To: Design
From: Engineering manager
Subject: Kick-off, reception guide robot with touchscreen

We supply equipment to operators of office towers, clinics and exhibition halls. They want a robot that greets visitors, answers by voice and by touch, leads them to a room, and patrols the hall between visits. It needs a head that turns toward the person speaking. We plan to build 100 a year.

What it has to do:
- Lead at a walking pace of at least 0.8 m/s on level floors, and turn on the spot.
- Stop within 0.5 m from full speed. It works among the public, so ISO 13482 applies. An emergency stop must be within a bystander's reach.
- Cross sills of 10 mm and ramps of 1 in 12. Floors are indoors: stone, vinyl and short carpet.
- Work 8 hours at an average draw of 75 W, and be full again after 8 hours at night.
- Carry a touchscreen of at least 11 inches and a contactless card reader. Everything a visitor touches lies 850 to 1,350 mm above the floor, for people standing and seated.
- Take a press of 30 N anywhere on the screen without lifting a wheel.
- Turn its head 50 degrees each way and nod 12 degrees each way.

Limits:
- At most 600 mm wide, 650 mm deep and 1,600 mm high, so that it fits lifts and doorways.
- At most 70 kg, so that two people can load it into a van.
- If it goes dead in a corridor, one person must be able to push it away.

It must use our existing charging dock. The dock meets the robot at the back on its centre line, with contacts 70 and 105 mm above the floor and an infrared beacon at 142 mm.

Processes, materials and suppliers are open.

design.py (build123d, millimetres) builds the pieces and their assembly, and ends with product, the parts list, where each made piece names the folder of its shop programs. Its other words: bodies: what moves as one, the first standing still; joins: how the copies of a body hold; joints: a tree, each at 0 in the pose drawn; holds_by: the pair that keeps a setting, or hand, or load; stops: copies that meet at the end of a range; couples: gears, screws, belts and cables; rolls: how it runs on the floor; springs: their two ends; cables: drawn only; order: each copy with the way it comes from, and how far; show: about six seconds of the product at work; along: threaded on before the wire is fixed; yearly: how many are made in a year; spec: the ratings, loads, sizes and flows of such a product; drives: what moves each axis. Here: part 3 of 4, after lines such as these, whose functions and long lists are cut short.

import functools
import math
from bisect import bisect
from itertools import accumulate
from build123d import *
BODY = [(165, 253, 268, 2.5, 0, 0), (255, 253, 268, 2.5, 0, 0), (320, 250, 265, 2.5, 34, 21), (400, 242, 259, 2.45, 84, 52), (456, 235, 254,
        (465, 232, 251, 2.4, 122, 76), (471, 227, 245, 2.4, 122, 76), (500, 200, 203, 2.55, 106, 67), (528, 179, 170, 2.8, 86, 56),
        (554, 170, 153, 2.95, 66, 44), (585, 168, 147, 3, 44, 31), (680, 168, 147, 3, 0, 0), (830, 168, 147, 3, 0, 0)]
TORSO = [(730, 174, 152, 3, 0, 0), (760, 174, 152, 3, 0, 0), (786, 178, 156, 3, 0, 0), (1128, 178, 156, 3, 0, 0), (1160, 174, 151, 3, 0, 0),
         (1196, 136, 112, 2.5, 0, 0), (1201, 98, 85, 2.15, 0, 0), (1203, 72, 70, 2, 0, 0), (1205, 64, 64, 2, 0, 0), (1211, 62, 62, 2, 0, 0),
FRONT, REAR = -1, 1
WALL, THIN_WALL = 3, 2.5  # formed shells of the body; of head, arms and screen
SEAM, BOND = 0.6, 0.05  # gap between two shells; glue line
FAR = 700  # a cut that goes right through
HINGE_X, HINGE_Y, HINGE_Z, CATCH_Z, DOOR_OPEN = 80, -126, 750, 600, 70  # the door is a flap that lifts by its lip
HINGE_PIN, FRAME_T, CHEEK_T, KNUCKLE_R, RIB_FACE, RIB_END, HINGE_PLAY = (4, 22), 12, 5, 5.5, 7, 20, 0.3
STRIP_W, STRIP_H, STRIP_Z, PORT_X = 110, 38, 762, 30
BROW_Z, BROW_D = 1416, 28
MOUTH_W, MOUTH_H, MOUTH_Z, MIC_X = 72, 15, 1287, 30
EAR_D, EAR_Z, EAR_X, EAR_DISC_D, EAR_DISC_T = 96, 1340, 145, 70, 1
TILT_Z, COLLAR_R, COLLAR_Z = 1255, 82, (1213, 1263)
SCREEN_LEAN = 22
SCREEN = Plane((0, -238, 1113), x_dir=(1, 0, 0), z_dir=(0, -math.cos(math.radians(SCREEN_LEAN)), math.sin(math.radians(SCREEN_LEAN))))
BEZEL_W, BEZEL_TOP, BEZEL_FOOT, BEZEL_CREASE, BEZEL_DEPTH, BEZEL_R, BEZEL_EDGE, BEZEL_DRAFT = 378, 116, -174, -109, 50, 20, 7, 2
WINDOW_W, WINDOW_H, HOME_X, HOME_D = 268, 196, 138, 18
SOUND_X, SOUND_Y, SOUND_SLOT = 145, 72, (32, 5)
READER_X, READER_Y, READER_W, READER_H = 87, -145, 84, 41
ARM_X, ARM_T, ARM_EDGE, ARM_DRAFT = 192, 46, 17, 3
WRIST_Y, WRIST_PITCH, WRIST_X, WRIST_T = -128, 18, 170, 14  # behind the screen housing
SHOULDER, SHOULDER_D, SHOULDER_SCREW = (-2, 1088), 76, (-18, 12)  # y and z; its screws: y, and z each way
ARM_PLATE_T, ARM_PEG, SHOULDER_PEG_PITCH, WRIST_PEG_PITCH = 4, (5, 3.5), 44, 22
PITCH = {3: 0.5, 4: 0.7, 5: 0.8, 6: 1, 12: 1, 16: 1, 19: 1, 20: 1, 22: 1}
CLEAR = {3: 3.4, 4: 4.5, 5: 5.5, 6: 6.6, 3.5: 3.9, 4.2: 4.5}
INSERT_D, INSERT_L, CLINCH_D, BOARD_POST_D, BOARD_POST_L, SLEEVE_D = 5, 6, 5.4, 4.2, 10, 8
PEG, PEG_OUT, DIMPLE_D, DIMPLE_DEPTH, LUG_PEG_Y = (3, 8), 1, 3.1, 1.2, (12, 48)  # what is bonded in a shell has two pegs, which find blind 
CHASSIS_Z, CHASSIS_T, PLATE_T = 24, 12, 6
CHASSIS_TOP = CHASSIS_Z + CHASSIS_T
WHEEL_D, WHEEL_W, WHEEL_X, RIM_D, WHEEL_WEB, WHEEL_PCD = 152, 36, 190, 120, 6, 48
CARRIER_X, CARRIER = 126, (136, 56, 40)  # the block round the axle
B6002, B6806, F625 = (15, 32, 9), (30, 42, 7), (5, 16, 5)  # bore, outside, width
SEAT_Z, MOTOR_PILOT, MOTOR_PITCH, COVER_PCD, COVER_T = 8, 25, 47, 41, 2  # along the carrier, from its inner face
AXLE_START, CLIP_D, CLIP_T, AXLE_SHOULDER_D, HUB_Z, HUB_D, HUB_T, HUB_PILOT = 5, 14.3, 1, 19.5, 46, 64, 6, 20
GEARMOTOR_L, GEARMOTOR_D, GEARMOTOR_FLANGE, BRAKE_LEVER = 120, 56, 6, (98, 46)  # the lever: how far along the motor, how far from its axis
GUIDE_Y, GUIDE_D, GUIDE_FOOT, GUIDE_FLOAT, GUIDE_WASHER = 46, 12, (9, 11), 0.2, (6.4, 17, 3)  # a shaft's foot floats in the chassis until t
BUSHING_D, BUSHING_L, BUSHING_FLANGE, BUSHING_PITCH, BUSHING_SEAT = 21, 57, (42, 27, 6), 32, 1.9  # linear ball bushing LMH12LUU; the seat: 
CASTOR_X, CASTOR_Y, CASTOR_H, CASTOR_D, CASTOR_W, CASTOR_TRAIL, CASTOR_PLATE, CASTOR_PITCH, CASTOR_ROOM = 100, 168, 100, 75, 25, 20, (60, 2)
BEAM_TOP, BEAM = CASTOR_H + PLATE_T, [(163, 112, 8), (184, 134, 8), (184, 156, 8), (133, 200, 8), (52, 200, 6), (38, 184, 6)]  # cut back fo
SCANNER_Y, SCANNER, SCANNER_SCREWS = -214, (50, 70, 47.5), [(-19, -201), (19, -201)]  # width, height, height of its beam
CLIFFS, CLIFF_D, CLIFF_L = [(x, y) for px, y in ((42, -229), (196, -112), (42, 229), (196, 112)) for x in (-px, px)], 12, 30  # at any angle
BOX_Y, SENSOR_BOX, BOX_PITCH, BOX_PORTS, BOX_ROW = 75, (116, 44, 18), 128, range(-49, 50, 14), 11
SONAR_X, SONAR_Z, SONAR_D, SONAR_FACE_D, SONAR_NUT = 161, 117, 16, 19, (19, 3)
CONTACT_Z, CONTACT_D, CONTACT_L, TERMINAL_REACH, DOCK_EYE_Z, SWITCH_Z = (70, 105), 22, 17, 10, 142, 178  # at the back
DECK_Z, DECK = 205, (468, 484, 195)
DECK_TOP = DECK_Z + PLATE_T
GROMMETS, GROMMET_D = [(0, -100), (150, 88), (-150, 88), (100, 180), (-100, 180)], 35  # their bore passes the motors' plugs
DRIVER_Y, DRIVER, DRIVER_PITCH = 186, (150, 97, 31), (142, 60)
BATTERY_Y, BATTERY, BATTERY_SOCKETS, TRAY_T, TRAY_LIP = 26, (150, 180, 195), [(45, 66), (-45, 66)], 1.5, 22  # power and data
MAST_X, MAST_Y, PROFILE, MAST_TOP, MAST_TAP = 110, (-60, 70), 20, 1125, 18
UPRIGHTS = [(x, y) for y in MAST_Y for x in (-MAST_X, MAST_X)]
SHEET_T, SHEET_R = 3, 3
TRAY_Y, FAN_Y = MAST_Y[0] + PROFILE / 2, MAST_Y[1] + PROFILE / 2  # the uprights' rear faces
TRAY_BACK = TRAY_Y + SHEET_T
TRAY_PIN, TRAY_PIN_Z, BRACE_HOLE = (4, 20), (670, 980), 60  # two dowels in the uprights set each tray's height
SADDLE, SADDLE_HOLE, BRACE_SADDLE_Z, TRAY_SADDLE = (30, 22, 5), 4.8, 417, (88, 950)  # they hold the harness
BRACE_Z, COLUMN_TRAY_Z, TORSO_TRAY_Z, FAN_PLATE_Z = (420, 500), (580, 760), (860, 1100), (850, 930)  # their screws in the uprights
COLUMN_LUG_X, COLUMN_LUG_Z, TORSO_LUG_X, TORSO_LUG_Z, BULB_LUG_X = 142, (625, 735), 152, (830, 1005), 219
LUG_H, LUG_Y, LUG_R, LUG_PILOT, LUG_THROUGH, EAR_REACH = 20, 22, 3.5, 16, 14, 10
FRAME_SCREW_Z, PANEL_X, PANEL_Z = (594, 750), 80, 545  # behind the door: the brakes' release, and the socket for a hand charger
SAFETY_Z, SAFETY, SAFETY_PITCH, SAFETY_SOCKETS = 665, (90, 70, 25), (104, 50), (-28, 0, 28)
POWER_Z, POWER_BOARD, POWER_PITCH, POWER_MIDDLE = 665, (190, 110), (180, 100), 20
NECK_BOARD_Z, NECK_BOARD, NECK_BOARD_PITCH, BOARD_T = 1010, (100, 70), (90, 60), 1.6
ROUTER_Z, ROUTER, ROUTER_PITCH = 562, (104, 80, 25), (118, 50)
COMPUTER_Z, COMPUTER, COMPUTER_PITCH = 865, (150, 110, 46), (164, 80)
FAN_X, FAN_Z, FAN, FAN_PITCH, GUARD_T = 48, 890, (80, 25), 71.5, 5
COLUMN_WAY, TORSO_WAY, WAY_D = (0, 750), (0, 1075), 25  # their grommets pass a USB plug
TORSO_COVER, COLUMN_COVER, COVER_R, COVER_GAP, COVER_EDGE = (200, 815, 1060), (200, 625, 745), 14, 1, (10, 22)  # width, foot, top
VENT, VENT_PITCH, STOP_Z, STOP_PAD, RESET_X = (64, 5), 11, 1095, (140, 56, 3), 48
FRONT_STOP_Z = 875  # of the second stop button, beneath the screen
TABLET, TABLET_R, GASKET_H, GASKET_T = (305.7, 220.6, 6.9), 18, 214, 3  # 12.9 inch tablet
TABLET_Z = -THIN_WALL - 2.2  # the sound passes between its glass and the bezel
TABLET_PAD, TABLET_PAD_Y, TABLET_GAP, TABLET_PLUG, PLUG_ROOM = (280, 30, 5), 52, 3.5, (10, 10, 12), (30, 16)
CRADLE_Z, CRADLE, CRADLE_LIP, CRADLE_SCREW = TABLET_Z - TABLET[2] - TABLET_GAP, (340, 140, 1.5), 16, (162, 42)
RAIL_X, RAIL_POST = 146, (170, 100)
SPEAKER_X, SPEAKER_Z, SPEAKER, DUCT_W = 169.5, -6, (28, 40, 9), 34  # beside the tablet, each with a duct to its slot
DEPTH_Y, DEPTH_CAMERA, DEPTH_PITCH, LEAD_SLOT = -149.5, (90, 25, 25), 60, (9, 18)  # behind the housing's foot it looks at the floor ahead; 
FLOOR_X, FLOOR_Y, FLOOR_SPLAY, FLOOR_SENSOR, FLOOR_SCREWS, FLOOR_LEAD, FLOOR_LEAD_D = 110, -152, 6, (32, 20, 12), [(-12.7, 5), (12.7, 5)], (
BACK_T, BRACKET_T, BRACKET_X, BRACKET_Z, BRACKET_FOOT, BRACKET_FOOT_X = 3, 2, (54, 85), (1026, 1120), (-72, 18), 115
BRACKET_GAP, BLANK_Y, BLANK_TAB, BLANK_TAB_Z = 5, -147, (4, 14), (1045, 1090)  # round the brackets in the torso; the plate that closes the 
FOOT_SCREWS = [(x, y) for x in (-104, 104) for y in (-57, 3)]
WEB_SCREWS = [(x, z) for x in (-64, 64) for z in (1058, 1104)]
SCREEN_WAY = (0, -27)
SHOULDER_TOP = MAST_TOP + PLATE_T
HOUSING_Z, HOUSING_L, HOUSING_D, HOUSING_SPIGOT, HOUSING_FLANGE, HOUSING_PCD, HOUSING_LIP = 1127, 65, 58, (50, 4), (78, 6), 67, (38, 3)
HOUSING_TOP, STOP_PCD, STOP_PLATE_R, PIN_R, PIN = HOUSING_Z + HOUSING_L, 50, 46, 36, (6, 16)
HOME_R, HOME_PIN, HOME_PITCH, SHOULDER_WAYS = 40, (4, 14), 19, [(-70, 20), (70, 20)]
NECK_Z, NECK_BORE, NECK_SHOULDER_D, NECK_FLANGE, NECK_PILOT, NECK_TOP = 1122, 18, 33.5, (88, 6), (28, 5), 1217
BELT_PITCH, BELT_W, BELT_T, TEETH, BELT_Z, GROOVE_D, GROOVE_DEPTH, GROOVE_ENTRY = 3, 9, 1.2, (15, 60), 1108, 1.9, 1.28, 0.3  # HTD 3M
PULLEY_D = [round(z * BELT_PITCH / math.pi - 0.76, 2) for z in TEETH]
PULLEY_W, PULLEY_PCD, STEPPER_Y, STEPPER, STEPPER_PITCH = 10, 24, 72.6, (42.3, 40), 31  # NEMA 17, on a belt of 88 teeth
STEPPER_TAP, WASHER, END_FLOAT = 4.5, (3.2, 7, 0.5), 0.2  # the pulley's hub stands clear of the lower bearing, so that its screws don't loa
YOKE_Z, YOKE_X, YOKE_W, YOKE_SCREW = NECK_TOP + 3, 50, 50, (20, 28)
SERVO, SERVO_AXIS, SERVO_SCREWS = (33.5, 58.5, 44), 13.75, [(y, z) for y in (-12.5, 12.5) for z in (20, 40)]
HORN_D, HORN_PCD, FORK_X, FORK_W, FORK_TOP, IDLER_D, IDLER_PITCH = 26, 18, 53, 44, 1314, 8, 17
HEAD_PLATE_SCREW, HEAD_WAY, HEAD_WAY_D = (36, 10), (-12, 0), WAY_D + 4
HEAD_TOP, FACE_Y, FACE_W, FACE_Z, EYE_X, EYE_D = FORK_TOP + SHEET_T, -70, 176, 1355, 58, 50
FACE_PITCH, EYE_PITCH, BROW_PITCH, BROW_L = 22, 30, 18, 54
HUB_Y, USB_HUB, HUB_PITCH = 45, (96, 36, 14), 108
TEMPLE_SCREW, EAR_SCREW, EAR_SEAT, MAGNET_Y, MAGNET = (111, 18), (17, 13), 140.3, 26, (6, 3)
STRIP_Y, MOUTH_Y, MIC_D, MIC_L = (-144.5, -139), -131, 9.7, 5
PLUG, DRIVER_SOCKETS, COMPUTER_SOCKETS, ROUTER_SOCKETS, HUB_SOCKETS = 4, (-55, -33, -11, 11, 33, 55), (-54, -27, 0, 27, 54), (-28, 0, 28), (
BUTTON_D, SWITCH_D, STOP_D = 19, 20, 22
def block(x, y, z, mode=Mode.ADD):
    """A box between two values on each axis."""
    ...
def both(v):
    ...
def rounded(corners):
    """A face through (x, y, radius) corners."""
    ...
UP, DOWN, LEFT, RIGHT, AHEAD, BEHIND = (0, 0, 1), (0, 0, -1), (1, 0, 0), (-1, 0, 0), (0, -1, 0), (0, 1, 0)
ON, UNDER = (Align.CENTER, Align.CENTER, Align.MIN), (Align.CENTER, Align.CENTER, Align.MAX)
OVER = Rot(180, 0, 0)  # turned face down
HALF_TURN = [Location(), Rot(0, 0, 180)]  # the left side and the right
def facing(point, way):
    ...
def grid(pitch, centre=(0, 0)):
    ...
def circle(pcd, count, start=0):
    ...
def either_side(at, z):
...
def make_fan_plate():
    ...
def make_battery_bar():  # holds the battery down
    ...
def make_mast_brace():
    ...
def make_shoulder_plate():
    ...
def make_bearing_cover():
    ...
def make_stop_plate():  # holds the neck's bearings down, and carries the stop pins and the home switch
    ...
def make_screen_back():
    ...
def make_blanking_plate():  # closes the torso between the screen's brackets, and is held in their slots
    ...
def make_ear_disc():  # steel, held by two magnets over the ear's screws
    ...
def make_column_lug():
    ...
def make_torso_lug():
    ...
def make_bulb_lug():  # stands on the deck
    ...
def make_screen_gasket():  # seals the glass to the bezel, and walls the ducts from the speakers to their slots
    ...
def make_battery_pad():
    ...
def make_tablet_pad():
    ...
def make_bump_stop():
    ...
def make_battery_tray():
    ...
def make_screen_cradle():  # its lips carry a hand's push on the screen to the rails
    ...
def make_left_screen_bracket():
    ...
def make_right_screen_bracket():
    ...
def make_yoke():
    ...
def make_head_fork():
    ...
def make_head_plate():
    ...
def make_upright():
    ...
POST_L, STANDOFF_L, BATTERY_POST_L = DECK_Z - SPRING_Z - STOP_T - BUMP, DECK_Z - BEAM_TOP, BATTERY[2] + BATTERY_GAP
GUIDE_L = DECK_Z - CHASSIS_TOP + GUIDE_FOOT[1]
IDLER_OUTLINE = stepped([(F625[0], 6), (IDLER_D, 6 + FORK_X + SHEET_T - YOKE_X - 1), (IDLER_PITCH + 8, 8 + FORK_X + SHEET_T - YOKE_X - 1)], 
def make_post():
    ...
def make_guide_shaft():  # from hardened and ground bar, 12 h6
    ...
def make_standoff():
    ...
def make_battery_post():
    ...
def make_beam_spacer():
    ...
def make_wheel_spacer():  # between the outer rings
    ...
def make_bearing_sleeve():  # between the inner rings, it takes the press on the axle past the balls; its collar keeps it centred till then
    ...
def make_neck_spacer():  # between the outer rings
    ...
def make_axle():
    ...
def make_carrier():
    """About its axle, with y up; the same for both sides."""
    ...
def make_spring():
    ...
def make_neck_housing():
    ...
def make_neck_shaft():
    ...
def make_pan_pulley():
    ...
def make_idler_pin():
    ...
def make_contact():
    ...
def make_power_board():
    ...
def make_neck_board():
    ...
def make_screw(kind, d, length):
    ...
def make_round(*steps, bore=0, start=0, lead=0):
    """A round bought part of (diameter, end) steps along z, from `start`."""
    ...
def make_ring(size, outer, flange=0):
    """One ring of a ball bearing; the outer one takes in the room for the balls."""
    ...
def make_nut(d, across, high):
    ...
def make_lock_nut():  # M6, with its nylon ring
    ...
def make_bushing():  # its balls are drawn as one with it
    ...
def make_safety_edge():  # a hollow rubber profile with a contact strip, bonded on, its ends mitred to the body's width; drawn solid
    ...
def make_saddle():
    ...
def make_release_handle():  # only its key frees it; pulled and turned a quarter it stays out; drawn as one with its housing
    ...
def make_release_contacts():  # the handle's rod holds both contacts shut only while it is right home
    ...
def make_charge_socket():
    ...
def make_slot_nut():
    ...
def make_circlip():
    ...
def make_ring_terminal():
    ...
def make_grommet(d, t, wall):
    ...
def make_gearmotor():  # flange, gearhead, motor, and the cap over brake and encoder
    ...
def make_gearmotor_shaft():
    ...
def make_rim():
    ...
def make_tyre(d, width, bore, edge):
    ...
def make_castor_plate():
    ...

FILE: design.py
def make_castor_fork():
    top, r = CASTOR_H - 10.1, CASTOR_D / 2
    with BuildPart() as p:
        with BuildSketch(Plane.YZ):
            add(rounded([(-16, top, 0), (-14, top - 12, 6), (CASTOR_TRAIL - 4, r - 12, 6), (CASTOR_TRAIL + 11, r - 4, 6), (16, top, 0)]))
        extrude(amount=CASTOR_W / 2 + 3, both=True)
        block(both(CASTOR_W / 2 + 0.5), both(FAR), (0, top - 4), Mode.SUBTRACT)
        with Locations((0, 0, top)):
            Cylinder(21, 4, align=UNDER)
            Cylinder(5, 8.5, align=ON)  # king pin
        with Locations((0, CASTOR_TRAIL, r)):
            Cylinder(4, CASTOR_W + 9, rotation=(0, 90, 0))
    return p.part


def cased(size, screws, clear, sockets=(), ear=2, r=3):
    """A unit in a case, standing on z = 0, with ears for its screws and (x, y, z) ranges for its keyed sockets."""
    with BuildPart() as p:
        with BuildSketch():
            RectangleRounded(*size[:2], r)
        extrude(amount=size[2])
        with BuildSketch():
            RectangleRounded(*[2 * max(abs(q[k]) for q in screws) + 2.2 * clear for k in (0, 1)], 2)
            holes(screws, clear)
        extrude(amount=ear)
        for socket in sockets:
            block(*socket)
    return p.part


def make_motor_driver():
    return cased((DRIVER[0] - 20, *DRIVER[1:]), grid(DRIVER_PITCH), CLEAR[4], [((x - 9, x + 9), (24, 40), (DRIVER[2], DRIVER[2] + 2 * PLUG)) for x in DRIVER_SOCKETS], 3)


def make_computer():
    with BuildPart() as p:
        add(cased(COMPUTER, grid(COMPUTER_PITCH), CLEAR[4], [((x - 7, x + 7), both(COMPUTER[1] / 2 + PLUG), (16, 26)) for x in COMPUTER_SOCKETS]))
        with Locations((0, 0, COMPUTER[2])), GridLocations(8, 0, 17, 1):  # cooling fins
            Box(5, COMPUTER[1], 10, align=UNDER, mode=Mode.SUBTRACT)
    return p.part


def make_router():
    return cased(ROUTER, grid(ROUTER_PITCH), CLEAR[4], [((x - 8, x + 8), (-ROUTER[1] / 2 - PLUG, 0), (6, 20)) for x in ROUTER_SOCKETS])


def make_safety_relay():
    return cased(SAFETY, grid(SAFETY_PITCH), CLEAR[4], [((x - 9, x + 9), both(SAFETY[1] / 2 + PLUG), (8, 18)) for x in SAFETY_SOCKETS])


def make_sensor_box():
    return cased(SENSOR_BOX, [(x, 0) for x in both(BOX_PITCH / 2)], CLEAR[4], [((x - 5, x + 5), (y - 5, y + 5), (0, SENSOR_BOX[2] + PLUG)) for x in BOX_PORTS for y in both(BOX_ROW)])


def make_speaker():
    with BuildPart() as p:
        with BuildSketch():
            RectangleRounded(*SPEAKER[:2], 2)
        extrude(amount=-SPEAKER[2])
        with BuildSketch():
            SlotOverall(DUCT_W - 2, SPEAKER[0] - 6, rotation=90)  # its diaphragm
        extrude(amount=-0.8, mode=Mode.SUBTRACT)
    return p.part


def make_depth_camera():
    with BuildPart() as p:
        Box(*DEPTH_CAMERA, align=ON)
        fillet(p.edges().filter_by(Axis.Y), 6)
        drill([facing((x, DEPTH_CAMERA[1] / 2, DEPTH_CAMERA[2] / 2), BEHIND) for x in (-25, 0, 25)], 10, 1)  # two lenses and a projector
        drill([facing((x, 0, 0), DOWN) for x in both(DEPTH_PITCH / 2)], 3, 7)
    return p.part


def make_floor_sensor():  # it lies on its side, and looks along its y
    with BuildPart() as p:
        with BuildSketch():
            RectangleRounded(*FLOOR_SENSOR[:2], 2)
            holes(FLOOR_SCREWS, CLEAR[3])
        extrude(amount=FLOOR_SENSOR[2])
        drill([facing((x, FLOOR_SENSOR[1] / 2, FLOOR_SENSOR[2] / 2), BEHIND) for x in both(5)], 8, 1)  # its two lenses
    return p.part


def make_usb_hub():
    return cased(USB_HUB, [(x, 0) for x in both(HUB_PITCH / 2)], CLEAR[3], [((x - 7, x + 7), (-USB_HUB[1] / 2 - PLUG, 0), (4, 11)) for x in HUB_SOCKETS])


def make_fan():
    with BuildPart() as p:
        with BuildSketch():
            RectangleRounded(FAN[0], FAN[0], 4)
            holes([(0, 0)], FAN[0] - 4)
            holes(grid((FAN_PITCH, FAN_PITCH)), CLEAR[4])
        extrude(amount=FAN[1])
        Cylinder(16, FAN[1] - 2, align=ON)
        with PolarLocations(0, 2):
            Box(FAN[0] - 2, 4, 3, align=ON)  # struts
        with Locations((0, 0, 14)), PolarLocations(25.5, 7):
            Box(22, 22, 1, rotation=(40, 0, 0))  # blades
    return p.part


def make_fan_guard():
    with BuildPart() as p:
        with BuildSketch():
            RectangleRounded(FAN[0], FAN[0], 4)
            add(fan_grille(), mode=Mode.SUBTRACT)
            holes(grid((FAN_PITCH, FAN_PITCH)), CLEAR[4])
        extrude(amount=GUARD_T)
    return p.part


def make_battery():
    with BuildPart() as p:
        with BuildSketch():
            RectangleRounded(*BATTERY[:2], 6)
        extrude(amount=BATTERY[2])
        with Locations(*[(*at, BATTERY[2]) for at in BATTERY_SOCKETS]):  # keyed sockets
            Box(20, 12, 10, align=ON)
    return p.part


def make_scanner():
    with BuildPart() as p:
        with BuildSketch():
            RectangleRounded(SCANNER[0], SCANNER[0], 4)
        extrude(amount=35)
        with Locations((0, 0, 35)):
            Cone(SCANNER[0] / 2 - 2, SCANNER[0] / 2 - 5, SCANNER[1] - 35, align=ON)
        drill([facing((x, y - SCANNER_Y, 0), DOWN) for x, y in SCANNER_SCREWS], 3, 7)
    return p.part


def make_tablet():
    with BuildPart() as p:
        with BuildSketch():
            RectangleRounded(*TABLET[:2], TABLET_R)
        extrude(amount=-TABLET[2])
        chamfer(p.edges().group_by(Axis.Z)[-1], 0.6)
        drill([(HOME_X + 3, 0, 0)], 11, 0.4)
        with Locations((TABLET[0] / 2, 0, -TABLET[2] / 2)):  # its socket
            Box(14, 7, 1.6, mode=Mode.SUBTRACT)
    return p.part


def make_tablet_plug():  # angled toward the back
    with BuildPart() as p:
        Box(13, 6.9, 1.5)
        block((0, TABLET_PLUG[0]), both(TABLET_PLUG[1] / 2), (2.5, 2.5 - TABLET_PLUG[2]))
    return p.part


def make_card_reader():
    with BuildPart() as p:
        with BuildSketch():
            RectangleRounded(READER_W + 10, READER_H + 9, 3)
        extrude(amount=-10)
        with BuildSketch():
            RectangleRounded(READER_W - 2, READER_H - 1, 3)
        extrude(amount=1.5)
        drill([(READER_W / 2 - 8, READER_H / 2 - 6, 1.5)], 4, 0.5)  # its lamp
    return p.part


def make_stop_button():
    with BuildPart() as p:
        revolve(section(stepped([(STOP_D, 14), (30, 20), (20, 25), (40, 36)], 0)).moved(Pos(0, 0, -14)), Axis.Z)
        fillet(p.edges().group_by(Axis.Z)[-1], 6)
    return p.part


def make_stop_contacts():
    with BuildPart() as p:
        Cylinder(14, 12, align=UNDER)
        block(both(15), both(15), (-42, -12))
        drill([(0, 0, 0)], STOP_D, 13)
    return p.part


def make_stepper():
    with BuildPart() as p:
        Box(STEPPER[0], STEPPER[0], STEPPER[1], align=ON)
        chamfer(p.edges().filter_by(Axis.Z), 4)
        Cylinder(11, 2, align=UNDER)
        block((STEPPER[0] / 2, STEPPER[0] / 2 + 6), both(8), (28, 36))  # keyed socket
        drill([facing((0, 0, -2), DOWN)], 5.05, 36)
        drill([facing((x, y, 0), DOWN) for x, y in grid((STEPPER_PITCH, STEPPER_PITCH))], 3, STEPPER_TAP)
    return p.part


def make_stepper_shaft():
    with BuildPart() as p:
        with Locations((0, 0, -24)):
            Cylinder(2.49, 57.5, align=ON)
        block((2, 3), both(3), (-24, -4), Mode.SUBTRACT)
    return p.part


def make_motor_pulley():
    with BuildPart() as p:
        add(make_round((19, 0), (PULLEY_D[0], PULLEY_W), (19, PULLEY_W + 1), (15, PULLEY_W + 7), bore=5, start=-1))
        drill([facing((8, 0, PULLEY_W + 4), LEFT)], 3, 8)
    return p.part


def make_belt():  # drawn to the back of its teeth
    with BuildPart() as p:
        for grow, mode in ((BELT_T, Mode.ADD), (0, Mode.SUBTRACT)):
            big, small = PULLEY_D[1] / 2 + grow, PULLEY_D[0] / 2 + grow
            lean = math.asin((big - small) / STEPPER_Y)
            a, b = (big * math.cos(lean), big * math.sin(lean)), (small * math.cos(lean), STEPPER_Y + small * math.sin(lean))
            with BuildSketch():
                with BuildLine():
                    ThreePointArc(a, (0, -big), (-a[0], a[1]))
                    Line((-a[0], a[1]), (-b[0], b[1]))
                    ThreePointArc((-b[0], b[1]), (0, STEPPER_Y + small), b)
                    Line(b, a)
                make_face()
            extrude(amount=BELT_W, dir=UP, mode=mode)
    return p.part


def make_home_switch():
    with BuildPart() as p:
        Box(7, HOME_PITCH + 6, 3, align=ON)
        Box(7, 12.6, 11, align=ON)
        block(both(4), both(3), (3.5, 11), Mode.SUBTRACT)
        drill([(0, y, 3) for y in both(HOME_PITCH / 2)], 3.2, 3)
    return p.part


def make_servo():
    with BuildPart() as p:
        with BuildSketch():
            with Locations((0, SERVO[1] / 2 - SERVO_AXIS)):
                RectangleRounded(*SERVO[:2], 3)
        extrude(amount=-SERVO[2])
        drill([(0, 0, 0)], 8.05, 12)
        drill([(x, y, 0) for x, y in SERVO_SCREWS], 3, 7)
    return p.part


def make_horn():
    high = FORK_X - YOKE_X + SHEET_T
    with BuildPart() as p:
        add(make_round((8, 0.1), (HORN_D, high), start=-11.5))
        drill([(x, y, high) for x, y in circle(HORN_PCD, 4, 45)], 3, high - 0.1)
    return p.part


def face_unit(steps, pitch, lens):
    """A camera or lamp that is screwed on from behind."""
    with BuildPart() as p:
        add(make_round(*steps, lead=0.6))
        drill([(0, 0, steps[-1][1])], lens, 1)
        drill([facing((x, 0, 0), DOWN) for x in both(pitch / 2)], 3, 7)
    return p.part


# ---------------------------------------------------------------- where the screws go
def above(points, z):
    return [Pos(x, y, z) for x, y in points]


def below(points, z):
    return [Pos(x, y, z) * OVER for x, y in points]


def on_face(points, y, way):
    """On an upright plate: points are x and z."""
    return [Plane((x, y, z), x_dir=UP, z_dir=way).location for x, z in points]


def across(heights):
    return [(x, z) for z in heights for x in both(MAST_X)]


def within(frames, places):
    return [frame * at for frame in frames for at in places]


def sunk(places, depth):
    return [at * Pos(0, 0, -depth) for at in places]


def rearward(y, z):
    """For a unit that looks back, seen from behind."""
    return Plane((0, y, z), x_dir=RIGHT, z_dir=BEHIND).location


BAR_Z = DECK_TOP + TRAY_T + BATTERY_POST_L
BACK = SCREEN.location * Pos(0, 0, -BEZEL_DEPTH)
BRACES = [Plane((s * (MAST_X + PROFILE / 2), sum(MAST_Y) / 2, sum(BRACE_Z) / 2), x_dir=(0, s, 0), z_dir=(s, 0, 0)).location for s in (1, -1)]
POWER_AT, NECK_BOARD_AT = rearward(TRAY_Y + BOARD_POST_L, POWER_Z), rearward(TRAY_Y + BOARD_POST_L, NECK_BOARD_Z)
SERVO_AT = Plane((YOKE_X - SHEET_T, 0, TILT_Z), x_dir=BEHIND, z_dir=LEFT).location
IDLER_AT = Plane((-YOKE_X - 1, 0, TILT_Z), x_dir=AHEAD, z_dir=RIGHT).location  # on the bearing's outer face
STEPPER_AT = Pos(0, STEPPER_Y, SHOULDER_TOP)
BUTTON_AT, STRIP_SONAR_AT = facing((-PORT_X, STRIP_Y[0], STRIP_Z), AHEAD), facing((PORT_X, STRIP_Y[0], STRIP_Z), AHEAD)
RELEASE_AT, CHARGE_AT, SAFETY_AT = facing((-PANEL_X, TRAY_Y, PANEL_Z), AHEAD), facing((PANEL_X, TRAY_Y, PANEL_Z), AHEAD), upright(TRAY_Y) * Pos(0, SAFETY_Z)
READER_AT = SCREEN.location * CHIN.location * Pos(READER_X, (READER_Y - BEZEL_CREASE) / math.cos(math.radians(SCREEN_LEAN)) + 0.5, -THIN_WALL - BOND)
BUSHINGS, FLOOR_SENSORS = within(DRIVES, BUSHING_SEATS), within([BACK], FLOOR_SEATS)
PLUG_AT = SCREEN.location * Pos(TABLET[0] / 2, 0, TABLET_Z - TABLET[2] / 2)
FANS = [rearward(FAN_Y + SHEET_T, FAN_Z) * Pos(x, 0) for x in both(FAN_X)]

CLINCH_NUTS = [*within([BACK], above(FOOT_SCREWS + WRIST_SCREWS, BACK_T)), *on_face(ROUTER_SCREWS, TRAY_Y, AHEAD), *on_face(SAFETY_SCREWS, TRAY_BACK, BEHIND), *on_face(COMPUTER_SCREWS, TRAY_Y, AHEAD),
               *on_face(FAN_SCREWS, FAN_Y, AHEAD), *on_face(WEB_SCREWS, TRAY_Y - BRACKET_T, AHEAD), *below(HEAD_PLATE_SCREWS, FORK_TOP - SHEET_T)]
BOARD_POSTS = on_face(POWER_POSTS + NECK_BOARD_POSTS, TRAY_Y, BEHIND)
COVER_SCREWS = cover_screws(BODY, COLUMN_COVER) + cover_screws(TORSO, TORSO_COVER)
MAST_SCREWS = [*on_face(across(COLUMN_TRAY_Z + TORSO_TRAY_Z), TRAY_BACK, BEHIND), *on_face(across(FAN_PLATE_Z), FAN_Y + SHEET_T, BEHIND),
               *within(BRACES, [Pos(x, y, SHEET_T) * Rot(0, 0, 90) for x, y in grid((MAST_Y[1] - MAST_Y[0], BRACE_Z[1] - BRACE_Z[0]))])]
SCREWS = {  # standard, diameter, length, places. The machine screws have a nylon locking patch
    "Castor screw": ("ISO7380", 6, 8, [at for c in CASTORS for at in below(grid((CASTOR_PITCH, CASTOR_PITCH), c), CASTOR_H - CASTOR_PLATE[1])]),
    "Beam screw": ("ISO4762", 6, 80, above(SPACERS, BEAM_TOP)),
    "Guide screw": ("ISO7380", 6, 16, below(GUIDES, CHASSIS_Z - GUIDE_WASHER[2]) + above(GUIDES, DECK_TOP)),
    "Bushing screw": ("ISO4762", 4, 12, within(BUSHINGS, above([(x, 0) for x in both(BUSHING_PITCH / 2)], BUSHING_SEAT))),
    "Post screw": ("ISO7380", 6, 16, below(STANDOFFS, CASTOR_H) + above(POSTS + STANDOFFS, DECK_TOP)),
    "Bearing cover screw": ("ISO7380", 3, 8, within(DRIVES, above(circle(COVER_PCD, 4, 45), CARRIER[2] + COVER_T))),
    "Gearmotor screw": ("ISO4762", 4, 16, within(DRIVES, below(grid((MOTOR_PITCH, MOTOR_PITCH)), -GEARMOTOR_FLANGE))),
    "Wheel screw": ("ISO4762", 5, 12, within(DRIVES, above(circle(WHEEL_PCD, 4, 45), HUB_Z + HUB_T + WHEEL_WEB))),
    "Scanner screw": ("ISO7380", 3, 16, below(SCANNER_SCREWS, CHASSIS_Z)),
    "Box screw": ("ISO7380", 4, 10, above(BOX_SCREWS, CHASSIS_TOP + 2)),
    "Skirt screw": ("ISO7380", 4, 10, SKIRT_FOOT_SCREWS + SKIRT_TOP_SCREWS),
    "Upright screw": ("ISO4762", 5, 20, below(UPRIGHTS, DECK_Z) + above(UPRIGHTS, SHOULDER_TOP)),
    "Mast screw": ("ISO7380", 5, 8, MAST_SCREWS),
    "Battery screw": ("ISO7380", 6, 16, below(BATTERY_POSTS, DECK_Z) + above(BATTERY_POSTS, BAR_Z + SHEET_T)),
    "Driver screw": ("ISO4762", 4, 8, above(grid(DRIVER_PITCH, (0, DRIVER_Y)), DECK_TOP + 3)),
    "Unit screw": ("ISO7380", 4, 8, on_face(COMPUTER_SCREWS + ROUTER_SCREWS, TRAY_BACK + 2, BEHIND) + on_face(SAFETY_SCREWS, TRAY_Y - 2, AHEAD)),
    "Board screw": ("ISO7380", 3, 8, sunk(BOARD_POSTS, -BOARD_POST_L - BOARD_T)),
    "Fan screw": ("ISO4762", 4, 35, on_face(FAN_SCREWS, FAN_Y + SHEET_T + FAN[1] + GUARD_T, BEHIND)),
    "Housing screw": ("ISO4762", 4, 12, above(circle(HOUSING_PCD, 4, 45), SHOULDER_TOP + HOUSING_FLANGE[1])),
    "Stop plate screw": ("ISO7380", 3, 12, above(circle(STOP_PCD, 3, 90), HOUSING_TOP + PLATE_T)),
    "Home switch screw": ("ISO7380", 3, 8, above(HOME_SCREWS, HOUSING_TOP + PLATE_T + 3)),
    "Pulley screw": ("ISO4762", 3, 20, below(circle(PULLEY_PCD, 4, 45), BELT_Z)),
    "Stepper screw": ("ISO4762", 3, 10, below(grid((STEPPER_PITCH, STEPPER_PITCH), (0, STEPPER_Y)), MAST_TOP - WASHER[2])),
    "Yoke screw": ("ISO4762", 4, 12, above(YOKE_SCREWS, YOKE_Z + SHEET_T)),
    "Servo screw": ("ISO7380", 3, 8, within([SERVO_AT], above(SERVO_SCREWS, SHEET_T) + above(circle(HORN_PCD, 4, 45), FORK_X - YOKE_X + 2 * SHEET_T))),
    "Idler screw": ("ISO7380", 3, 5, within([IDLER_AT], above([(x, 0) for x in both(IDLER_PITCH / 2)], IDLER_OUTLINE[-1][1] - 6))),
    "Head plate screw": ("ISO7380", 4, 8, above(HEAD_PLATE_SCREWS, HEAD_TOP)),
    "Face screw": ("ISO7380", 3, 8, on_face(FACE_SCREWS, FACE_Y + SHEET_T, BEHIND)),
    "Hub screw": ("ISO7380", 3, 5, above([(x, HUB_Y) for x in both(HUB_PITCH / 2)], HEAD_TOP + 2)),
    "Temple screw": ("TAPPING", 3.5, 13, below(grid([2 * v for v in TEMPLE_SCREW]), FORK_TOP)),
    "Ear screw": ("TAPPING", 3.5, 16, ear_holes(FRONT) + ear_holes(REAR)),
    "Bulb screw": ("ISO7380", 5, 25, above([(x, LUG_Y) for x in both(BULB_LUG_X)], DECK_TOP + LUG_H)),
    "Lug screw": ("TAPPING", 4.2, 16, on_face([(x, z) for px, heights in ((COLUMN_LUG_X, COLUMN_LUG_Z), (HINGE_X, FRAME_SCREW_Z), (TORSO_LUG_X, TORSO_LUG_Z)) for z in heights for x in both(px)], TRAY_BACK, BEHIND)
                  + above(SKIRT_LUG_HOLES, DECK_TOP)),
    "Shell screw": ("ISO7380", 4, 10, BODY_SCREWS + TORSO_SCREWS + COVER_SCREWS),
    "Cradle screw": ("TAPPING", 3.5, 9.5, within([SCREEN.location], below(grid([2 * v for v in CRADLE_SCREW]), CRADLE_Z - CRADLE[2]))),
    "Camera screw": ("ISO7380", 3, 8, within([BACK], above(DEPTH_SCREWS, BACK_T))),
    "Floor sensor screw": ("ISO7380", 3, 16, within(FLOOR_SENSORS, above(FLOOR_SCREWS, FLOOR_SENSOR[2]))),
    "Back screw": ("TAPPING", 4.2, 13, within([BACK], below(grid([2 * v for v in RAIL_POST]), 0))),
    "Bracket screw": ("ISO7380", 4, 8, within([BACK], below(FOOT_SCREWS, -BRACKET_T)) + on_face(WEB_SCREWS, TRAY_BACK, BEHIND)),
    "Wrist screw": ("ISO4762", 4, 20, within([BACK], below(WRIST_SCREWS, -WRIST_T))),
    "Shoulder screw": ("TAPPING", 4.2, 13, SHOULDER_SCREWS),
}
INSERTS = sunk(SCREWS["Shell screw"][3] + SKIRT_TOP_SCREWS, WALL + 0.2)


def screws(name):
    return [at * make_screw(*SCREWS[name][:3]) for at in SCREWS[name][3]]


def each(piece, places):
    return [at * piece for at in places]


def lugs(heights):
    return [at for z in heights for at in either_side(Pos(0, 0, z), z)]


WHEEL_BEARINGS = within(DRIVES, [Pos(0, 0, z) for z in (SEAT_Z, CARRIER[2] - B6002[2])])
NECK_BEARINGS = [Pos(0, 0, z) for z in (HOUSING_Z + HOUSING_LIP[1], HOUSING_TOP - B6806[2])]
WHEELS = within(DRIVES, [Pos(0, 0, WHEEL_X - CARRIER_X)])
SADDLES = [*within(BRACES, [Pos(0, BRACE_SADDLE_Z - sum(BRACE_Z) / 2) * Rot(0, 180, 0)]), *(rearward(TRAY_BACK, TRAY_SADDLE[1]) * Pos(x, 0) for x in both(TRAY_SADDLE[0]))]
SPEAKERS, LUG_PEGS = within([SCREEN.location], above([(x, SOUND_Y) for x in both(-SPEAKER_X)], SPEAKER_Z)), sunk(BODY_PEGS + TORSO_PEGS, PEG_OUT)
EAR_MAGNETS = within(HALF_TURN, [facing((EAR_X - 1.5, y, EAR_Z), RIGHT) for y in both(MAGNET_Y)])
DOOR_MAGNETS = on_face([(x, CATCH_Z) for x in both(-HINGE_X)], HINGE_Y + HINGE_PIN[0] / 2, BEHIND)
PANEL_NUT, BACK_NUT, CORNER_NUT = 0.1, 0.2, 0.3  # a nut's rim meets the curved wall so far in
SENSOR_NUTS = [*sunk(SONARS[:4], WALL + CORNER_NUT), *sunk(SONARS[4:], WALL + BACK_NUT), *sunk([STRIP_SONAR_AT], STRIP_Y[1] - STRIP_Y[0]), *sunk([DOCK_EYE], WALL + PANEL_NUT)]
BUTTON_NUTS = [BUTTON_AT * Pos(0, 0, STRIP_Y[0] - STRIP_Y[1]), RESET_BUTTON * Pos(0, 0, -WALL - STOP_PAD[2] - BOND - PANEL_NUT)]
TERMINALS = sunk(CONTACTS, WALL + PANEL_NUT + 3.8)  # between two nuts, so that the current doesn't depend on the plastic's grip

if __name__ == "__main__":
    assembly = Compound(children=[
        Pos(0, 0, CHASSIS_Z) * make_chassis(),  # Chassis-1
        *each(make_castor_beam(), within(HALF_TURN[::-1], [Pos(0, 0, CASTOR_H)])),  # Castor beam
        *each(make_beam_spacer(), above(SPACERS, CHASSIS_TOP)),  # Beam spacer
        *each(make_standoff(), above(STANDOFFS, BEAM_TOP)),  # Standoff
        *each(make_castor_plate(), above(CASTORS, 0)),  # Castor plate
        *each(make_castor_fork(), above(CASTORS, 0)),  # Castor fork
        *each(make_tyre(CASTOR_D, CASTOR_W, 8.1, 4), [facing((x, y + CASTOR_TRAIL, CASTOR_D / 2), LEFT) for x, y in CASTORS]),  # Castor wheel
        *each(make_guide_shaft(), above(GUIDES, DECK_Z - GUIDE_L)),  # Guide shaft
        *each(make_round(GUIDE_WASHER[1:], bore=GUIDE_WASHER[0]), below(GUIDES, CHASSIS_Z)),  # Guide washer
        *each(make_post(), above(POSTS, DECK_Z - POST_L)),  # Post
        *each(make_bump_stop(), above(POSTS, CHASSIS_TOP) + above(POSTS, SPRING_Z)),  # Bump stop
        *each(make_spring(), above(POSTS, SPRING_Z)),  # Spring
        *each(make_carrier(), DRIVES),  # Carrier
        *each(make_bushing(), BUSHINGS),  # Ball bushing
        *each(make_ring(B6002, True), WHEEL_BEARINGS),  # Wheel bearing outer
        *each(make_ring(B6002, False), WHEEL_BEARINGS),  # Wheel bearing inner
        *each(make_wheel_spacer(), sunk(DRIVES, -SEAT_Z - B6002[2])),  # Wheel spacer
        *each(make_bearing_sleeve(), sunk(DRIVES, -SEAT_Z - B6002[2])),  # Bearing sleeve
        *each(make_bearing_cover(), sunk(DRIVES, -CARRIER[2])),  # Bearing cover
        *each(make_axle(), sunk(DRIVES, -AXLE_START)),  # Axle
        *each(make_circlip(), sunk(DRIVES, CLIP_T - SEAT_Z)),  # Circlip
        *each(make_gearmotor(), DRIVES),  # Gearmotor
        *each(make_gearmotor_shaft(), DRIVES),  # Gearmotor shaft
        *each(make_rim(), WHEELS),  # Rim
        *each(make_tyre(WHEEL_D, WHEEL_W, RIM_D, 8), WHEELS),  # Tyre
        Pos(0, SCANNER_Y, CHASSIS_TOP) * make_scanner(),  # Laser scanner-1
        *each(make_round((CLIFF_D, CLIFF_L), lead=0.5), above(CLIFFS, CHASSIS_Z)),  # Cliff sensor
        *each(make_nut(CLIFF_D, 18, 6), above(CLIFFS, CHASSIS_TOP)),  # Cliff nut
        Pos(0, BOX_Y, CHASSIS_TOP) * make_sensor_box(),  # Sensor box-1
        make_skirt_front(),  # Skirt front-1
        make_skirt_rear(),  # Skirt rear-1
        *each(make_skirt_lug(), HALF_TURN),  # Skirt lug
        make_safety_edge(),  # Safety edge-1
        *each(make_round((SONAR_D, 0), (SONAR_FACE_D, 1.5), start=-16), SONARS + [STRIP_SONAR_AT]),  # Ultrasonic sensor
        DOCK_EYE * make_round((SONAR_D, 0), (SONAR_FACE_D, 2), start=-14),  # Dock receiver-1
        *each(make_nut(SONAR_D, *SONAR_NUT), sunk(SENSOR_NUTS, SONAR_NUT[1])),  # Sensor nut
        *each(make_contact(), sunk(CONTACTS, CONTACT_L)),  # Charging contact
        *each(make_nut(6, 10, 3), sunk(CONTACTS, WALL + PANEL_NUT + 3)),  # Contact nut
        *each(make_ring_terminal(), TERMINALS),  # Ring terminal
        *each(make_lock_nut(), within(TERMINALS, [OVER])),  # Terminal nut
        MAIN_SWITCH * make_round((SWITCH_D, 0), (23, 2), (17, 4.5), start=-20),  # Main switch-1
        *each(make_nut(SWITCH_D, 23, 3), [MAIN_SWITCH * Pos(0, 0, -WALL - PANEL_NUT - 3), CHARGE_AT * Pos(0, 0, -SHEET_T - 3)]),  # Switch nut
        Pos(0, 0, DECK_Z) * make_deck(),  # Deck-1
        *each(make_grommet(GROMMET_D, PLATE_T, 3), above(GROMMETS, DECK_Z) + above(SHOULDER_WAYS, MAST_TOP)),  # Grommet
        *each(make_grommet(WAY_D, SHEET_T, 2), on_face([COLUMN_WAY, TORSO_WAY], TRAY_Y, BEHIND) + [BACK * Pos(*SCREEN_WAY), *on_face([TORSO_WAY], BLANK_Y, AHEAD), Pos(*HEAD_WAY, FORK_TOP)]),  # Small grommet
        *each(make_saddle(), SADDLES),  # Cable saddle
        Pos(0, DRIVER_Y, DECK_TOP) * HALF_TURN[1] * make_motor_driver(),  # Motor driver-1
        Pos(0, BATTERY_Y, DECK_TOP) * make_battery_tray(),  # Battery tray-1
        Pos(0, BATTERY_Y, DECK_TOP + TRAY_T) * make_battery(),  # Battery-1
        *each(make_battery_post(), above(BATTERY_POSTS, DECK_TOP + TRAY_T)),  # Battery post
        Pos(0, BATTERY_Y, BAR_Z) * make_battery_bar(),  # Battery bar-1
        Pos(0, BATTERY_Y, BAR_Z) * OVER * make_battery_pad(),  # Battery pad-1
        *each(make_upright(), above(UPRIGHTS, DECK_TOP)),  # Upright
        *each(make_slot_nut(), sunk(MAST_SCREWS, SHEET_T)),  # Slot nut
        *each(make_round(TRAY_PIN, lead=0.4), on_face(across(TRAY_PIN_Z), TRAY_BACK + 1, AHEAD)),  # Tray pin
        *each(make_mast_brace(), BRACES),  # Mast brace
        upright(TRAY_BACK) * make_column_tray(),  # Column tray-1
        upright(TRAY_BACK) * make_torso_tray(),  # Torso tray-1
        upright(FAN_Y + SHEET_T) * make_fan_plate(),  # Fan plate-1
        *each(make_round((BOARD_POST_D, BOARD_POST_L), bore=3), BOARD_POSTS),  # Board post
        POWER_AT * make_power_board(),  # Power board-1
        NECK_BOARD_AT * make_neck_board(),  # Neck board-1
        rearward(TRAY_BACK, COMPUTER_Z) * make_computer(),  # Computer-1
        rearward(TRAY_BACK, ROUTER_Z) * make_router(),  # Router-1
        SAFETY_AT * make_safety_relay(),  # Safety relay-1
        RELEASE_AT * make_release_handle(),  # Brake release-1
        RELEASE_AT * Pos(0, 0, -SHEET_T) * make_release_contacts(),  # Release contacts-1
        CHARGE_AT * make_charge_socket(),  # Charging socket-1
        *each(make_fan(), FANS),  # Fan
        *each(make_fan_guard(), sunk(FANS, -FAN[1])),  # Fan guard
        make_body_front(),  # Body front-1
        make_body_rear(),  # Body rear-1
        *each(make_bulb_lug(), lugs([BULB_LUG_Z])),  # Bulb lug
        *each(make_round((SLEEVE_D, LUG_H), bore=CLEAR[5]), above([(x, LUG_Y) for x in both(-BULB_LUG_X)], DECK_TOP)),  # Sleeve
        *each(make_column_lug(), lugs(COLUMN_LUG_Z)),  # Column lug
        *each(make_round(PEG, lead=0.3), LUG_PEGS),  # Lug pin
        make_scoop(),  # Scoop-1
        make_door(),  # Door-1
        *each(make_door_rib(), lugs([RIB_Z])),  # Door rib
        *each(make_door_frame(), [Pos(x, 0, 0) for x in both(-HINGE_X)]),  # Door frame
        *each(make_round(HINGE_PIN, lead=0.4), [facing((x - HINGE_PIN[1] / 2, HINGE_Y, z), LEFT) for x in both(-HINGE_X) for z in (HINGE_Z, CATCH_Z)]),  # Door pin
        make_sensor_strip(),  # Sensor strip-1
        BUTTON_AT * make_round((BUTTON_D, 0), (23, 1.5), (15, 2.2), start=-26),  # Power button-1
        RESET_BUTTON * make_round((BUTTON_D, 0), (23, 1.5), (15, 2.2), start=-26),  # Reset button-1
        *each(make_nut(BUTTON_D, 22, 3), sunk(BUTTON_NUTS, 3)),  # Button nut
        make_column_cover(),  # Column cover-1
        *each(make_column_ledge(), lugs([sum(COLUMN_COVER[1:]) / 2])),  # Column ledge
        make_torso_front(),  # Torso front-1
        make_torso_rear(),  # Torso rear-1
        *each(make_torso_lug(), lugs(TORSO_LUG_Z)),  # Torso lug
        make_torso_cover(),  # Torso cover-1
        *each(make_torso_ledge(), lugs([sum(TORSO_COVER[1:]) / 2])),  # Torso ledge
        *each(make_round((INSERT_D, 0), bore=4, start=-INSERT_L), INSERTS),  # Insert
        *each(make_stop_button(), STOP_BUTTONS),  # Stop button
        *each(make_stop_pad(), [Pos(0, 0, STOP_Z), Pos(0, 0, FRONT_STOP_Z) * HALF_TURN[1]]),  # Stop pad
        *each(make_stop_contacts(), sunk(STOP_BUTTONS, WALL + STOP_PAD[2] + BOND)),  # Stop contacts
        SCREEN.location * make_bezel(),  # Bezel-1
        *each(make_screen_rail(), within([SCREEN.location], HALF_TURN)),  # Screen rail
        *each(make_speaker(), SPEAKERS),  # Speaker
        SCREEN.location * Pos(0, 0, -THIN_WALL - GASKET_T) * make_screen_gasket(),  # Screen gasket-1
        SCREEN.location * Pos(0, 0, TABLET_Z) * make_tablet(),  # Tablet-1
        PLUG_AT * make_tablet_plug(),  # Tablet plug-1
        *each(make_tablet_pad(), within([SCREEN.location], above([(0, y) for y in both(TABLET_PAD_Y)], CRADLE_Z))),  # Tablet pad
        SCREEN.location * Pos(0, 0, CRADLE_Z) * OVER * make_screen_cradle(),  # Screen cradle-1
        READER_AT * make_card_reader(),  # Card reader-1
        BACK * make_screen_back(),  # Screen back-1
        BACK * Pos(0, DEPTH_Y) * OVER * make_depth_camera(),  # Depth camera-1
        *each(make_floor_sensor(), FLOOR_SENSORS),  # Floor sensor
        *each(make_round((CLINCH_D, 0), (7.9, 2), bore=4, start=-0.9), CLINCH_NUTS),  # Clinch nut
        make_left_screen_bracket(),  # Left screen bracket-1
        make_right_screen_bracket(),  # Right screen bracket-1
        upright(BLANK_Y) * make_blanking_plate(),  # Blanking plate-1
        make_left_arm(),  # Left arm-1
        make_right_arm(),  # Right arm-1
        *each(make_arm_plate(), [Plane.YZ.offset(x).location for x in (ARM_X, -ARM_X - ARM_PLATE_T)]),  # Arm plate
        *each(make_shoulder(), either_side(Location(), SHOULDER[1])),  # Shoulder
        *each(make_wrist(), within([BACK * Pos(0, WRIST_Y, -WRIST_T / 2)], HALF_TURN)),  # Wrist
        Pos(0, 0, MAST_TOP) * make_shoulder_plate(),  # Shoulder plate-1
        Pos(0, 0, HOUSING_Z) * make_neck_housing(),  # Neck housing-1
        *each(make_ring(B6806, True), NECK_BEARINGS),  # Neck bearing outer
        *each(make_ring(B6806, False), NECK_BEARINGS),  # Neck bearing inner
        NECK_BEARINGS[0] * Pos(0, 0, B6806[2]) * make_neck_spacer(),  # Neck spacer-1
        Pos(0, 0, HOUSING_TOP) * make_stop_plate(),  # Stop plate-1
        *each(make_round(PIN, lead=0.6), above(STOP_PINS, HOUSING_TOP) + [Pos(0, PIN_R, NECK_TOP - PIN[1])]),  # Stop pin
        Pos(0, -HOME_R, NECK_TOP - HOME_PIN[1]) * make_round(HOME_PIN, lead=0.4),  # Home pin-1
        Pos(0, -HOME_R, HOUSING_TOP + PLATE_T) * make_home_switch(),  # Home switch-1
        Pos(0, 0, NECK_Z) * make_neck_shaft(),  # Neck shaft-1
        Pos(0, 0, BELT_Z) * make_pan_pulley(),  # Pan pulley-1
        STEPPER_AT * make_stepper(),  # Pan motor-1
        *each(make_round(WASHER[1:], bore=WASHER[0]), sunk(SCREWS["Stepper screw"][3], WASHER[2])),  # Stepper washer
        STEPPER_AT * make_stepper_shaft(),  # Pan motor shaft-1
        Pos(0, STEPPER_Y, BELT_Z) * make_motor_pulley(),  # Motor pulley-1
        facing((2, STEPPER_Y, BELT_Z + PULLEY_W + 4), LEFT) * Pos(0, 0, 5) * make_round((3, 0), start=-5),  # Set screw-1
        Pos(0, 0, BELT_Z + (PULLEY_W - BELT_W) / 2) * make_belt(),  # Pan belt-1
        make_collar(),  # Collar-1
        make_yoke(),  # Yoke-1
        SERVO_AT * make_servo(),  # Tilt servo-1
        SERVO_AT * make_horn(),  # Servo horn-1
        IDLER_AT * Pos(0, 0, -F625[2]) * make_ring(F625, True, 18),  # Idler bearing outer-1
        IDLER_AT * Pos(0, 0, -F625[2]) * make_ring(F625, False),  # Idler bearing inner-1
        IDLER_AT * Pos(0, 0, -6) * make_idler_pin(),  # Idler pin-1
        make_head_fork(),  # Head fork-1
        make_head_plate(),  # Head plate-1
        *each(make_temple(), HALF_TURN),  # Temple

        upright(FACE_Y) * Pos(0, BROW_Z) * face_unit([(BROW_D, BROW_L)], BROW_PITCH, 16),  # Brow camera-1
        upright(FACE_Y) * Pos(0, FACE_Z) * face_unit([(36, 22), (16, 44)], FACE_PITCH, 11),  # Face camera-1
        *each(face_unit([(EYE_D, 16)], EYE_PITCH, 34), [upright(FACE_Y) * Pos(x, FACE_Z) for x in both(EYE_X)]),  # Eye lamp
        Pos(0, HUB_Y, HEAD_TOP) * make_usb_hub(),  # Head hub-1
        make_head_front(),  # Head front-1
        make_head_rear(),  # Head rear-1
        make_visor(),  # Visor-1
        make_mouth(),  # Mouth-1
        *each(make_round((MIC_D, MIC_L)), [facing((x, MOUTH_Y, MOUTH_Z), AHEAD) for x in both(MIC_X)]),  # Microphone
        *each(make_ear(), HALF_TURN),  # Ear
        *each(make_round(MAGNET), EAR_MAGNETS + DOOR_MAGNETS),  # Magnet
        *each(make_ear_disc(), within(HALF_TURN, [facing((EAR_X - 1.5, 0, EAR_Z), LEFT)])),  # Ear disc
        *screws("Castor screw"),  # Castor screw
        *screws("Beam screw"),  # Beam screw
        *screws("Guide screw"),  # Guide screw
        *screws("Bushing screw"),  # Bushing screw
        *screws("Post screw"),  # Post screw
        *screws("Bearing cover screw"),  # Bearing cover screw
        *screws("Gearmotor screw"),  # Gearmotor screw
        *screws("Wheel screw"),  # Wheel screw
        *screws("Scanner screw"),  # Scanner screw
        *screws("Box screw"),  # Box screw
        *screws("Skirt screw"),  # Skirt screw
        *screws("Upright screw"),  # Upright screw
        *screws("Mast screw"),  # Mast screw
        *screws("Battery screw"),  # Battery screw
        *screws("Driver screw"),  # Driver screw
        *screws("Unit screw"),  # Unit screw
        *screws("Board screw"),  # Board screw
        *screws("Fan screw"),  # Fan screw
        *screws("Housing screw"),  # Housing screw
        *screws("Stop plate screw"),  # Stop plate screw
        *screws("Home switch screw"),  # Home switch screw
        *screws("Pulley screw"),  # Pulley screw
        *screws("Stepper screw"),  # Stepper screw
        *screws("Yoke screw"),  # Yoke screw
        *screws("Servo screw"),  # Servo screw
        *screws("Idler screw"),  # Idler screw
        *screws("Head plate screw"),  # Head plate screw
        *screws("Face screw"),  # Face screw
        *screws("Hub screw"),  # Hub screw
        *screws("Temple screw"),  # Temple screw
        *screws("Ear screw"),  # Ear screw
        *screws("Bulb screw"),  # Bulb screw
        *screws("Lug screw"),  # Lug screw
        *screws("Shell screw"),  # Shell screw
        *screws("Cradle screw"),  # Cradle screw
        *screws("Camera screw"),  # Camera screw
        *screws("Floor sensor screw"),  # Floor sensor screw
        *screws("Back screw"),  # Back screw
        *screws("Bracket screw"),  # Bracket screw
        *screws("Wrist screw"),  # Wrist screw
        *screws("Shoulder screw"),  # Shoulder screw
    ])


# ---------------------------------------------------------------- the product
def n(name, first=1, last=None):
    """The names of the copies first to last of a piece; of all of them, if it is a screw and no number is given."""
    return [f"{name}-{k}" for k in range(first, (last or (len(SCREWS[name][3]) if name in SCREWS else first)) + 1)]


def made(material, finish, *names, **more):
    return {name: {"folder": name.lower().replace(" ", "_"), "material": material, "finish": finish, **more} for name in names}


def bought(what, grams, finish="black plastic", material="ABS", **more):
    return {"bought": what, "grams": grams, "finish": finish, "material": material, **more}


def thread(d, start, end, points=((0, 0),), male=False):
    return [{"male": male, "d": d, "pitch": PITCH[d], "from": [x, y, start], "to": [x, y, end]} for x, y in points]


def put(copies, way=UP, travel=60):
    return {"put": copies, "from": [round(v, 6) + 0.0 for v in way], "travel": travel}


def axis(at, sign=1):
    return tuple(round(sign * v, 6) + 0.0 for v in Plane(at).z_dir)


def along(name, places, first, last, travel, sign=1):
    """Steps that bring copies in along their own axes."""
    ways = {}
    for k in range(first, last + 1):
        ways.setdefault(axis(places[k - 1], sign), []).append(f"{name}-{k}")
    return [put(copies, way, travel) for way, copies in ways.items()]


def drive_in(name, first=1, last=None):
    return along(name, SCREWS[name][3], first, last or len(SCREWS[name][3]), SCREWS[name][2] + 3)


def group(name, steps, way, travel):
    return [{"group": name, "steps": steps}, put(["@" + name], way, travel)]


def pairs(copies, others, how):
    return [[a, others if isinstance(others, str) else others[k * len(others) // len(copies)], how] for k, a in enumerate(copies)]


WHITE, BLUE, GREY, NYLON, ALUMINIUM, BLACK = "white paint", "#1259c3 paint", "#8d8c92 paint", "light grey plastic", "aluminium", "dark grey paint"
SHEET, PLATE, STEEL = "aluminium 5052-H32", "aluminium 6061-T6", "mild steel S235"
CASTOR = "swivel castor, 75 mm polyurethane wheel, plate 60 x 60, 100 high, 60 kg"
GEARMOTOR = "brushless DC geared motor 24 V 60 W 3.8 A, 25:1, 4 N m, with 1024-line encoder and spring-applied brake with hand release"
WHEEL, STEPPER_NAME = "wheel 152 x 36, solid rubber tyre on an aluminium rim", "NEMA 17 stepper motor 12 V 1.2 A, 0.4 N m"
SERVO_NAME, NECK_BEARING, IDLER_BEARING = "bus servo 12 V, 270:1, 4.5 N m stall, magnetic encoder", "ball bearing 6806-2RS, 30 x 42 x 7", "flanged ball bearing F625-2RS, 5 x 16 x 5"
PIECES = {
    **made("ABS", GREY, "Skirt front", "Skirt rear"),
    **made("ABS", WHITE, "Body front", "Body rear", "Door", "Column cover", "Torso cover", "Bezel", "Left arm", "Right arm", "Arm plate", "Head front", "Head rear"),
    **made("ABS", BLUE, "Torso front", "Torso rear"), **made("acrylic", "#101014 plastic", "Visor"),
    **made("PA12", WHITE, "Scoop", "Sensor strip", "Shoulder", "Wrist", "Mouth", "Ear"),
    **made("PA12", NYLON, "Skirt lug", "Door rib", "Door frame", "Column ledge", "Torso ledge", "Stop pad", "Screen rail", "Temple"),
    **made("ABS", "white plastic", "Bulb lug", "Column lug", "Torso lug"),
    **made("PA12", "#c9c9d1 paint", "Collar"),
    **made(STEEL, BLACK, "Chassis", "Castor beam", "Deck"),
    **made(STEEL, "zinc steel", "Bearing cover", "Stop plate", "Screen cradle", "Battery tray"),
    **made(STEEL, WHITE, "Left screen bracket", "Right screen bracket"), **made(STEEL, "#a9a9b0 paint", "Ear disc"), **made(SHEET, WHITE, "Screen back", "Blanking plate"),
    **made(SHEET, ALUMINIUM, "Column tray", "Torso tray", "Fan plate", "Mast brace", "Battery bar", "Yoke", "Head fork", "Head plate"),
    **made(PLATE, ALUMINIUM, "Shoulder plate", "Standoff", "Battery post", "Beam spacer", "Post", "Carrier", "Wheel spacer", "Bearing sleeve",
           "Neck housing", "Neck spacer", "Neck shaft", "Pan pulley"),
    **made("aluminium 6063-T6", ALUMINIUM, "Upright"), **made("steel C45", "blackened steel", "Axle"), **made("hardened shaft steel", "steel", "Guide shaft"),
    **made("stainless steel 303", "stainless steel", "Idler pin"), **made("spring steel", "blackened steel", "Spring"),
    **made("brass C360", "nickel", "Charging contact", threads=thread(6, 0, CONTACT_L - 2, male=True)),
    **made("rubber", "black rubber", "Bump stop"), **made("foam", "black rubber", "Battery pad", "Tablet pad", "Screen gasket"),
    **made("FR4", "green plastic", "Power board", "Neck board"),
    "Castor plate": bought(CASTOR, 110, "zinc steel", "steel"), "Castor fork": bought(CASTOR, 140, "zinc steel", "steel"), "Castor wheel": bought(CASTOR, 100, "dark grey plastic", "PA6"),
    "Gearmotor": bought(GEARMOTOR, 1450, "black paint", "steel"), "Gearmotor shaft": bought(GEARMOTOR, 30, "steel", "steel"),
    "Rim": bought(WHEEL, 270, ALUMINIUM, "aluminium"), "Tyre": bought(WHEEL, 270, "black rubber", "rubber"),
    "Ball bushing": bought("flanged linear ball bushing LMH12LUU, 12 x 21 x 57, sealed", 95, "steel", "steel"), "Guide washer": bought("thick washer DIN 7349 for M6", 4.6, "zinc steel", "steel"),
    "Floor sensor": bought("time-of-flight laser switch, class 1, 1.5 m, 50 ms, 10 to 30 V 0.7 W, which opens when the floor is 80 further off than taught", 25),
    "Cliff sensor": bought("infrared proximity switch M12, 10 to 30 V 0.3 W, which opens when the floor is over 60 away", 14, "nickel", "brass", threads=thread(CLIFF_D, 0, CLIFF_L, male=True)),
    "Cliff nut": {"bought": f"ISO4035 M{CLIFF_D}x{PITCH[CLIFF_D]}"},
    "Safety edge": bought("safety edge 25 x 45, normally closed, 30 V, 5 to switch and 20 of overtravel, cut to length", 340, "black rubber", "rubber"),
    "Sensor box": bought("junction box with 16 M8 sockets in three AND groups, 10 to 30 V", 130),
    "Safety relay": bought("two-channel safety relay 24 V 2 W with monitored reset, two instant contacts and three delayed by 0.8 s", 190, "yellow plastic"),
    "Brake release": bought("key-locked T-handle M19 for two Bowden cables", 80, "#d01818 plastic", threads=thread(BUTTON_D, 0, -14, male=True)),
    "Release contacts": bought("contact block for the T-handle, 2 NC with positive opening, 24 V 2 A, with its ring nut", 20, "yellow plastic", threads=thread(BUTTON_D, 0, -14)),
    "Charging socket": bought("three-pole charger socket M20, 30 V 8 A", 15, threads=thread(SWITCH_D, 0, -12, male=True)),
    "Reset button": bought("metal push button M19, blue, 24 V 2 A", 22, "#1c48b0 paint", "stainless steel 304", threads=thread(BUTTON_D, 0, -14, male=True)),
    "Depth camera": bought("depth camera 87 x 58 degrees, USB 5 V 2 W", 75, "dark grey paint", "aluminium", threads=thread(3, 0, 7, [(x, 0) for x in both(DEPTH_PITCH / 2)])),
    "Wheel bearing outer": {"bought": "BEARING 6002"}, "Wheel bearing inner": {"bought": "BEARING 6002"},
    "Neck bearing outer": bought(NECK_BEARING, 16, "steel", "steel"), "Neck bearing inner": bought(NECK_BEARING, 10, "steel", "steel"),
    "Idler bearing outer": bought(IDLER_BEARING, 4, "steel", "steel"), "Idler bearing inner": bought(IDLER_BEARING, 1.5, "steel", "steel"),
    "Circlip": bought("retaining ring DIN 471 15 x 1", 0.7, "blackened steel", "spring steel", flexible=True),
    "Laser scanner": bought("laser scanner 270 degrees 20 m, 12 V 2 W, with Ethernet and two field outputs", 130, threads=thread(3, 0, 7, [(x, y - SCANNER_Y) for x, y in SCANNER_SCREWS])),
    "Ultrasonic sensor": bought("ultrasonic range sensor M16, 60 degrees, 12 V 0.2 W, with RS-485 and a switching output", 12, threads=thread(SONAR_D, 0, -12, male=True)),
    "Dock receiver": bought("infrared dock receiver M16, 12 V 0.1 W, with RS-485 and a switching output", 8, "#401018 plastic", threads=thread(SONAR_D, 0, -12, male=True)),
    "Sensor nut": bought("panel nut M16 x 1", 0.5, threads=thread(SONAR_D, 0, SONAR_NUT[1])),
    "Ring terminal": bought("flag ring terminal M6, tinned copper", 1.5, "tin", "copper"), "Contact nut": {"bought": "ISO4035 M6"}, "Terminal nut": {"bought": "ISO7040 M6"},
    "Main switch": bought("round rocker switch M20, 30 V 10 A", 9, threads=thread(SWITCH_D, 0, -12, male=True)),
    "Switch nut": bought("panel nut M20 x 1", 1, threads=thread(SWITCH_D, 0, 3)),
    "Power button": bought("metal push button M19, 24 V 2 A", 22, "#8c8c98 paint", "stainless steel 304", threads=thread(BUTTON_D, 0, -14, male=True)),
    "Button nut": bought("panel nut M19 x 1", 3, "nickel", "brass", threads=thread(BUTTON_D, 0, 3)),
    "Stop button": bought("latching emergency stop button, 40 mm mushroom, M22", 25, "#d01818 plastic", threads=thread(STOP_D, 0, -14, male=True)),
    "Stop contacts": bought("contact block for the stop button, 2 NC, 24 V 6 A, with its ring nut", 30, "yellow plastic", threads=thread(STOP_D, 0, -13)),
    "Grommet": bought(f"rubber grommet for a hole of {GROMMET_D}", 5, "black rubber", "rubber"), "Small grommet": bought(f"rubber grommet for a hole of {WAY_D}", 1.7, "black rubber", "rubber"),
    "Cable saddle": bought("push-in wire saddle 30 x 22 for a hole of 4.8", 1.5, "white plastic", "PA6"), "Sleeve": bought("spacer sleeve 8 x 5.5 x 20", 4, "zinc steel", "steel"),
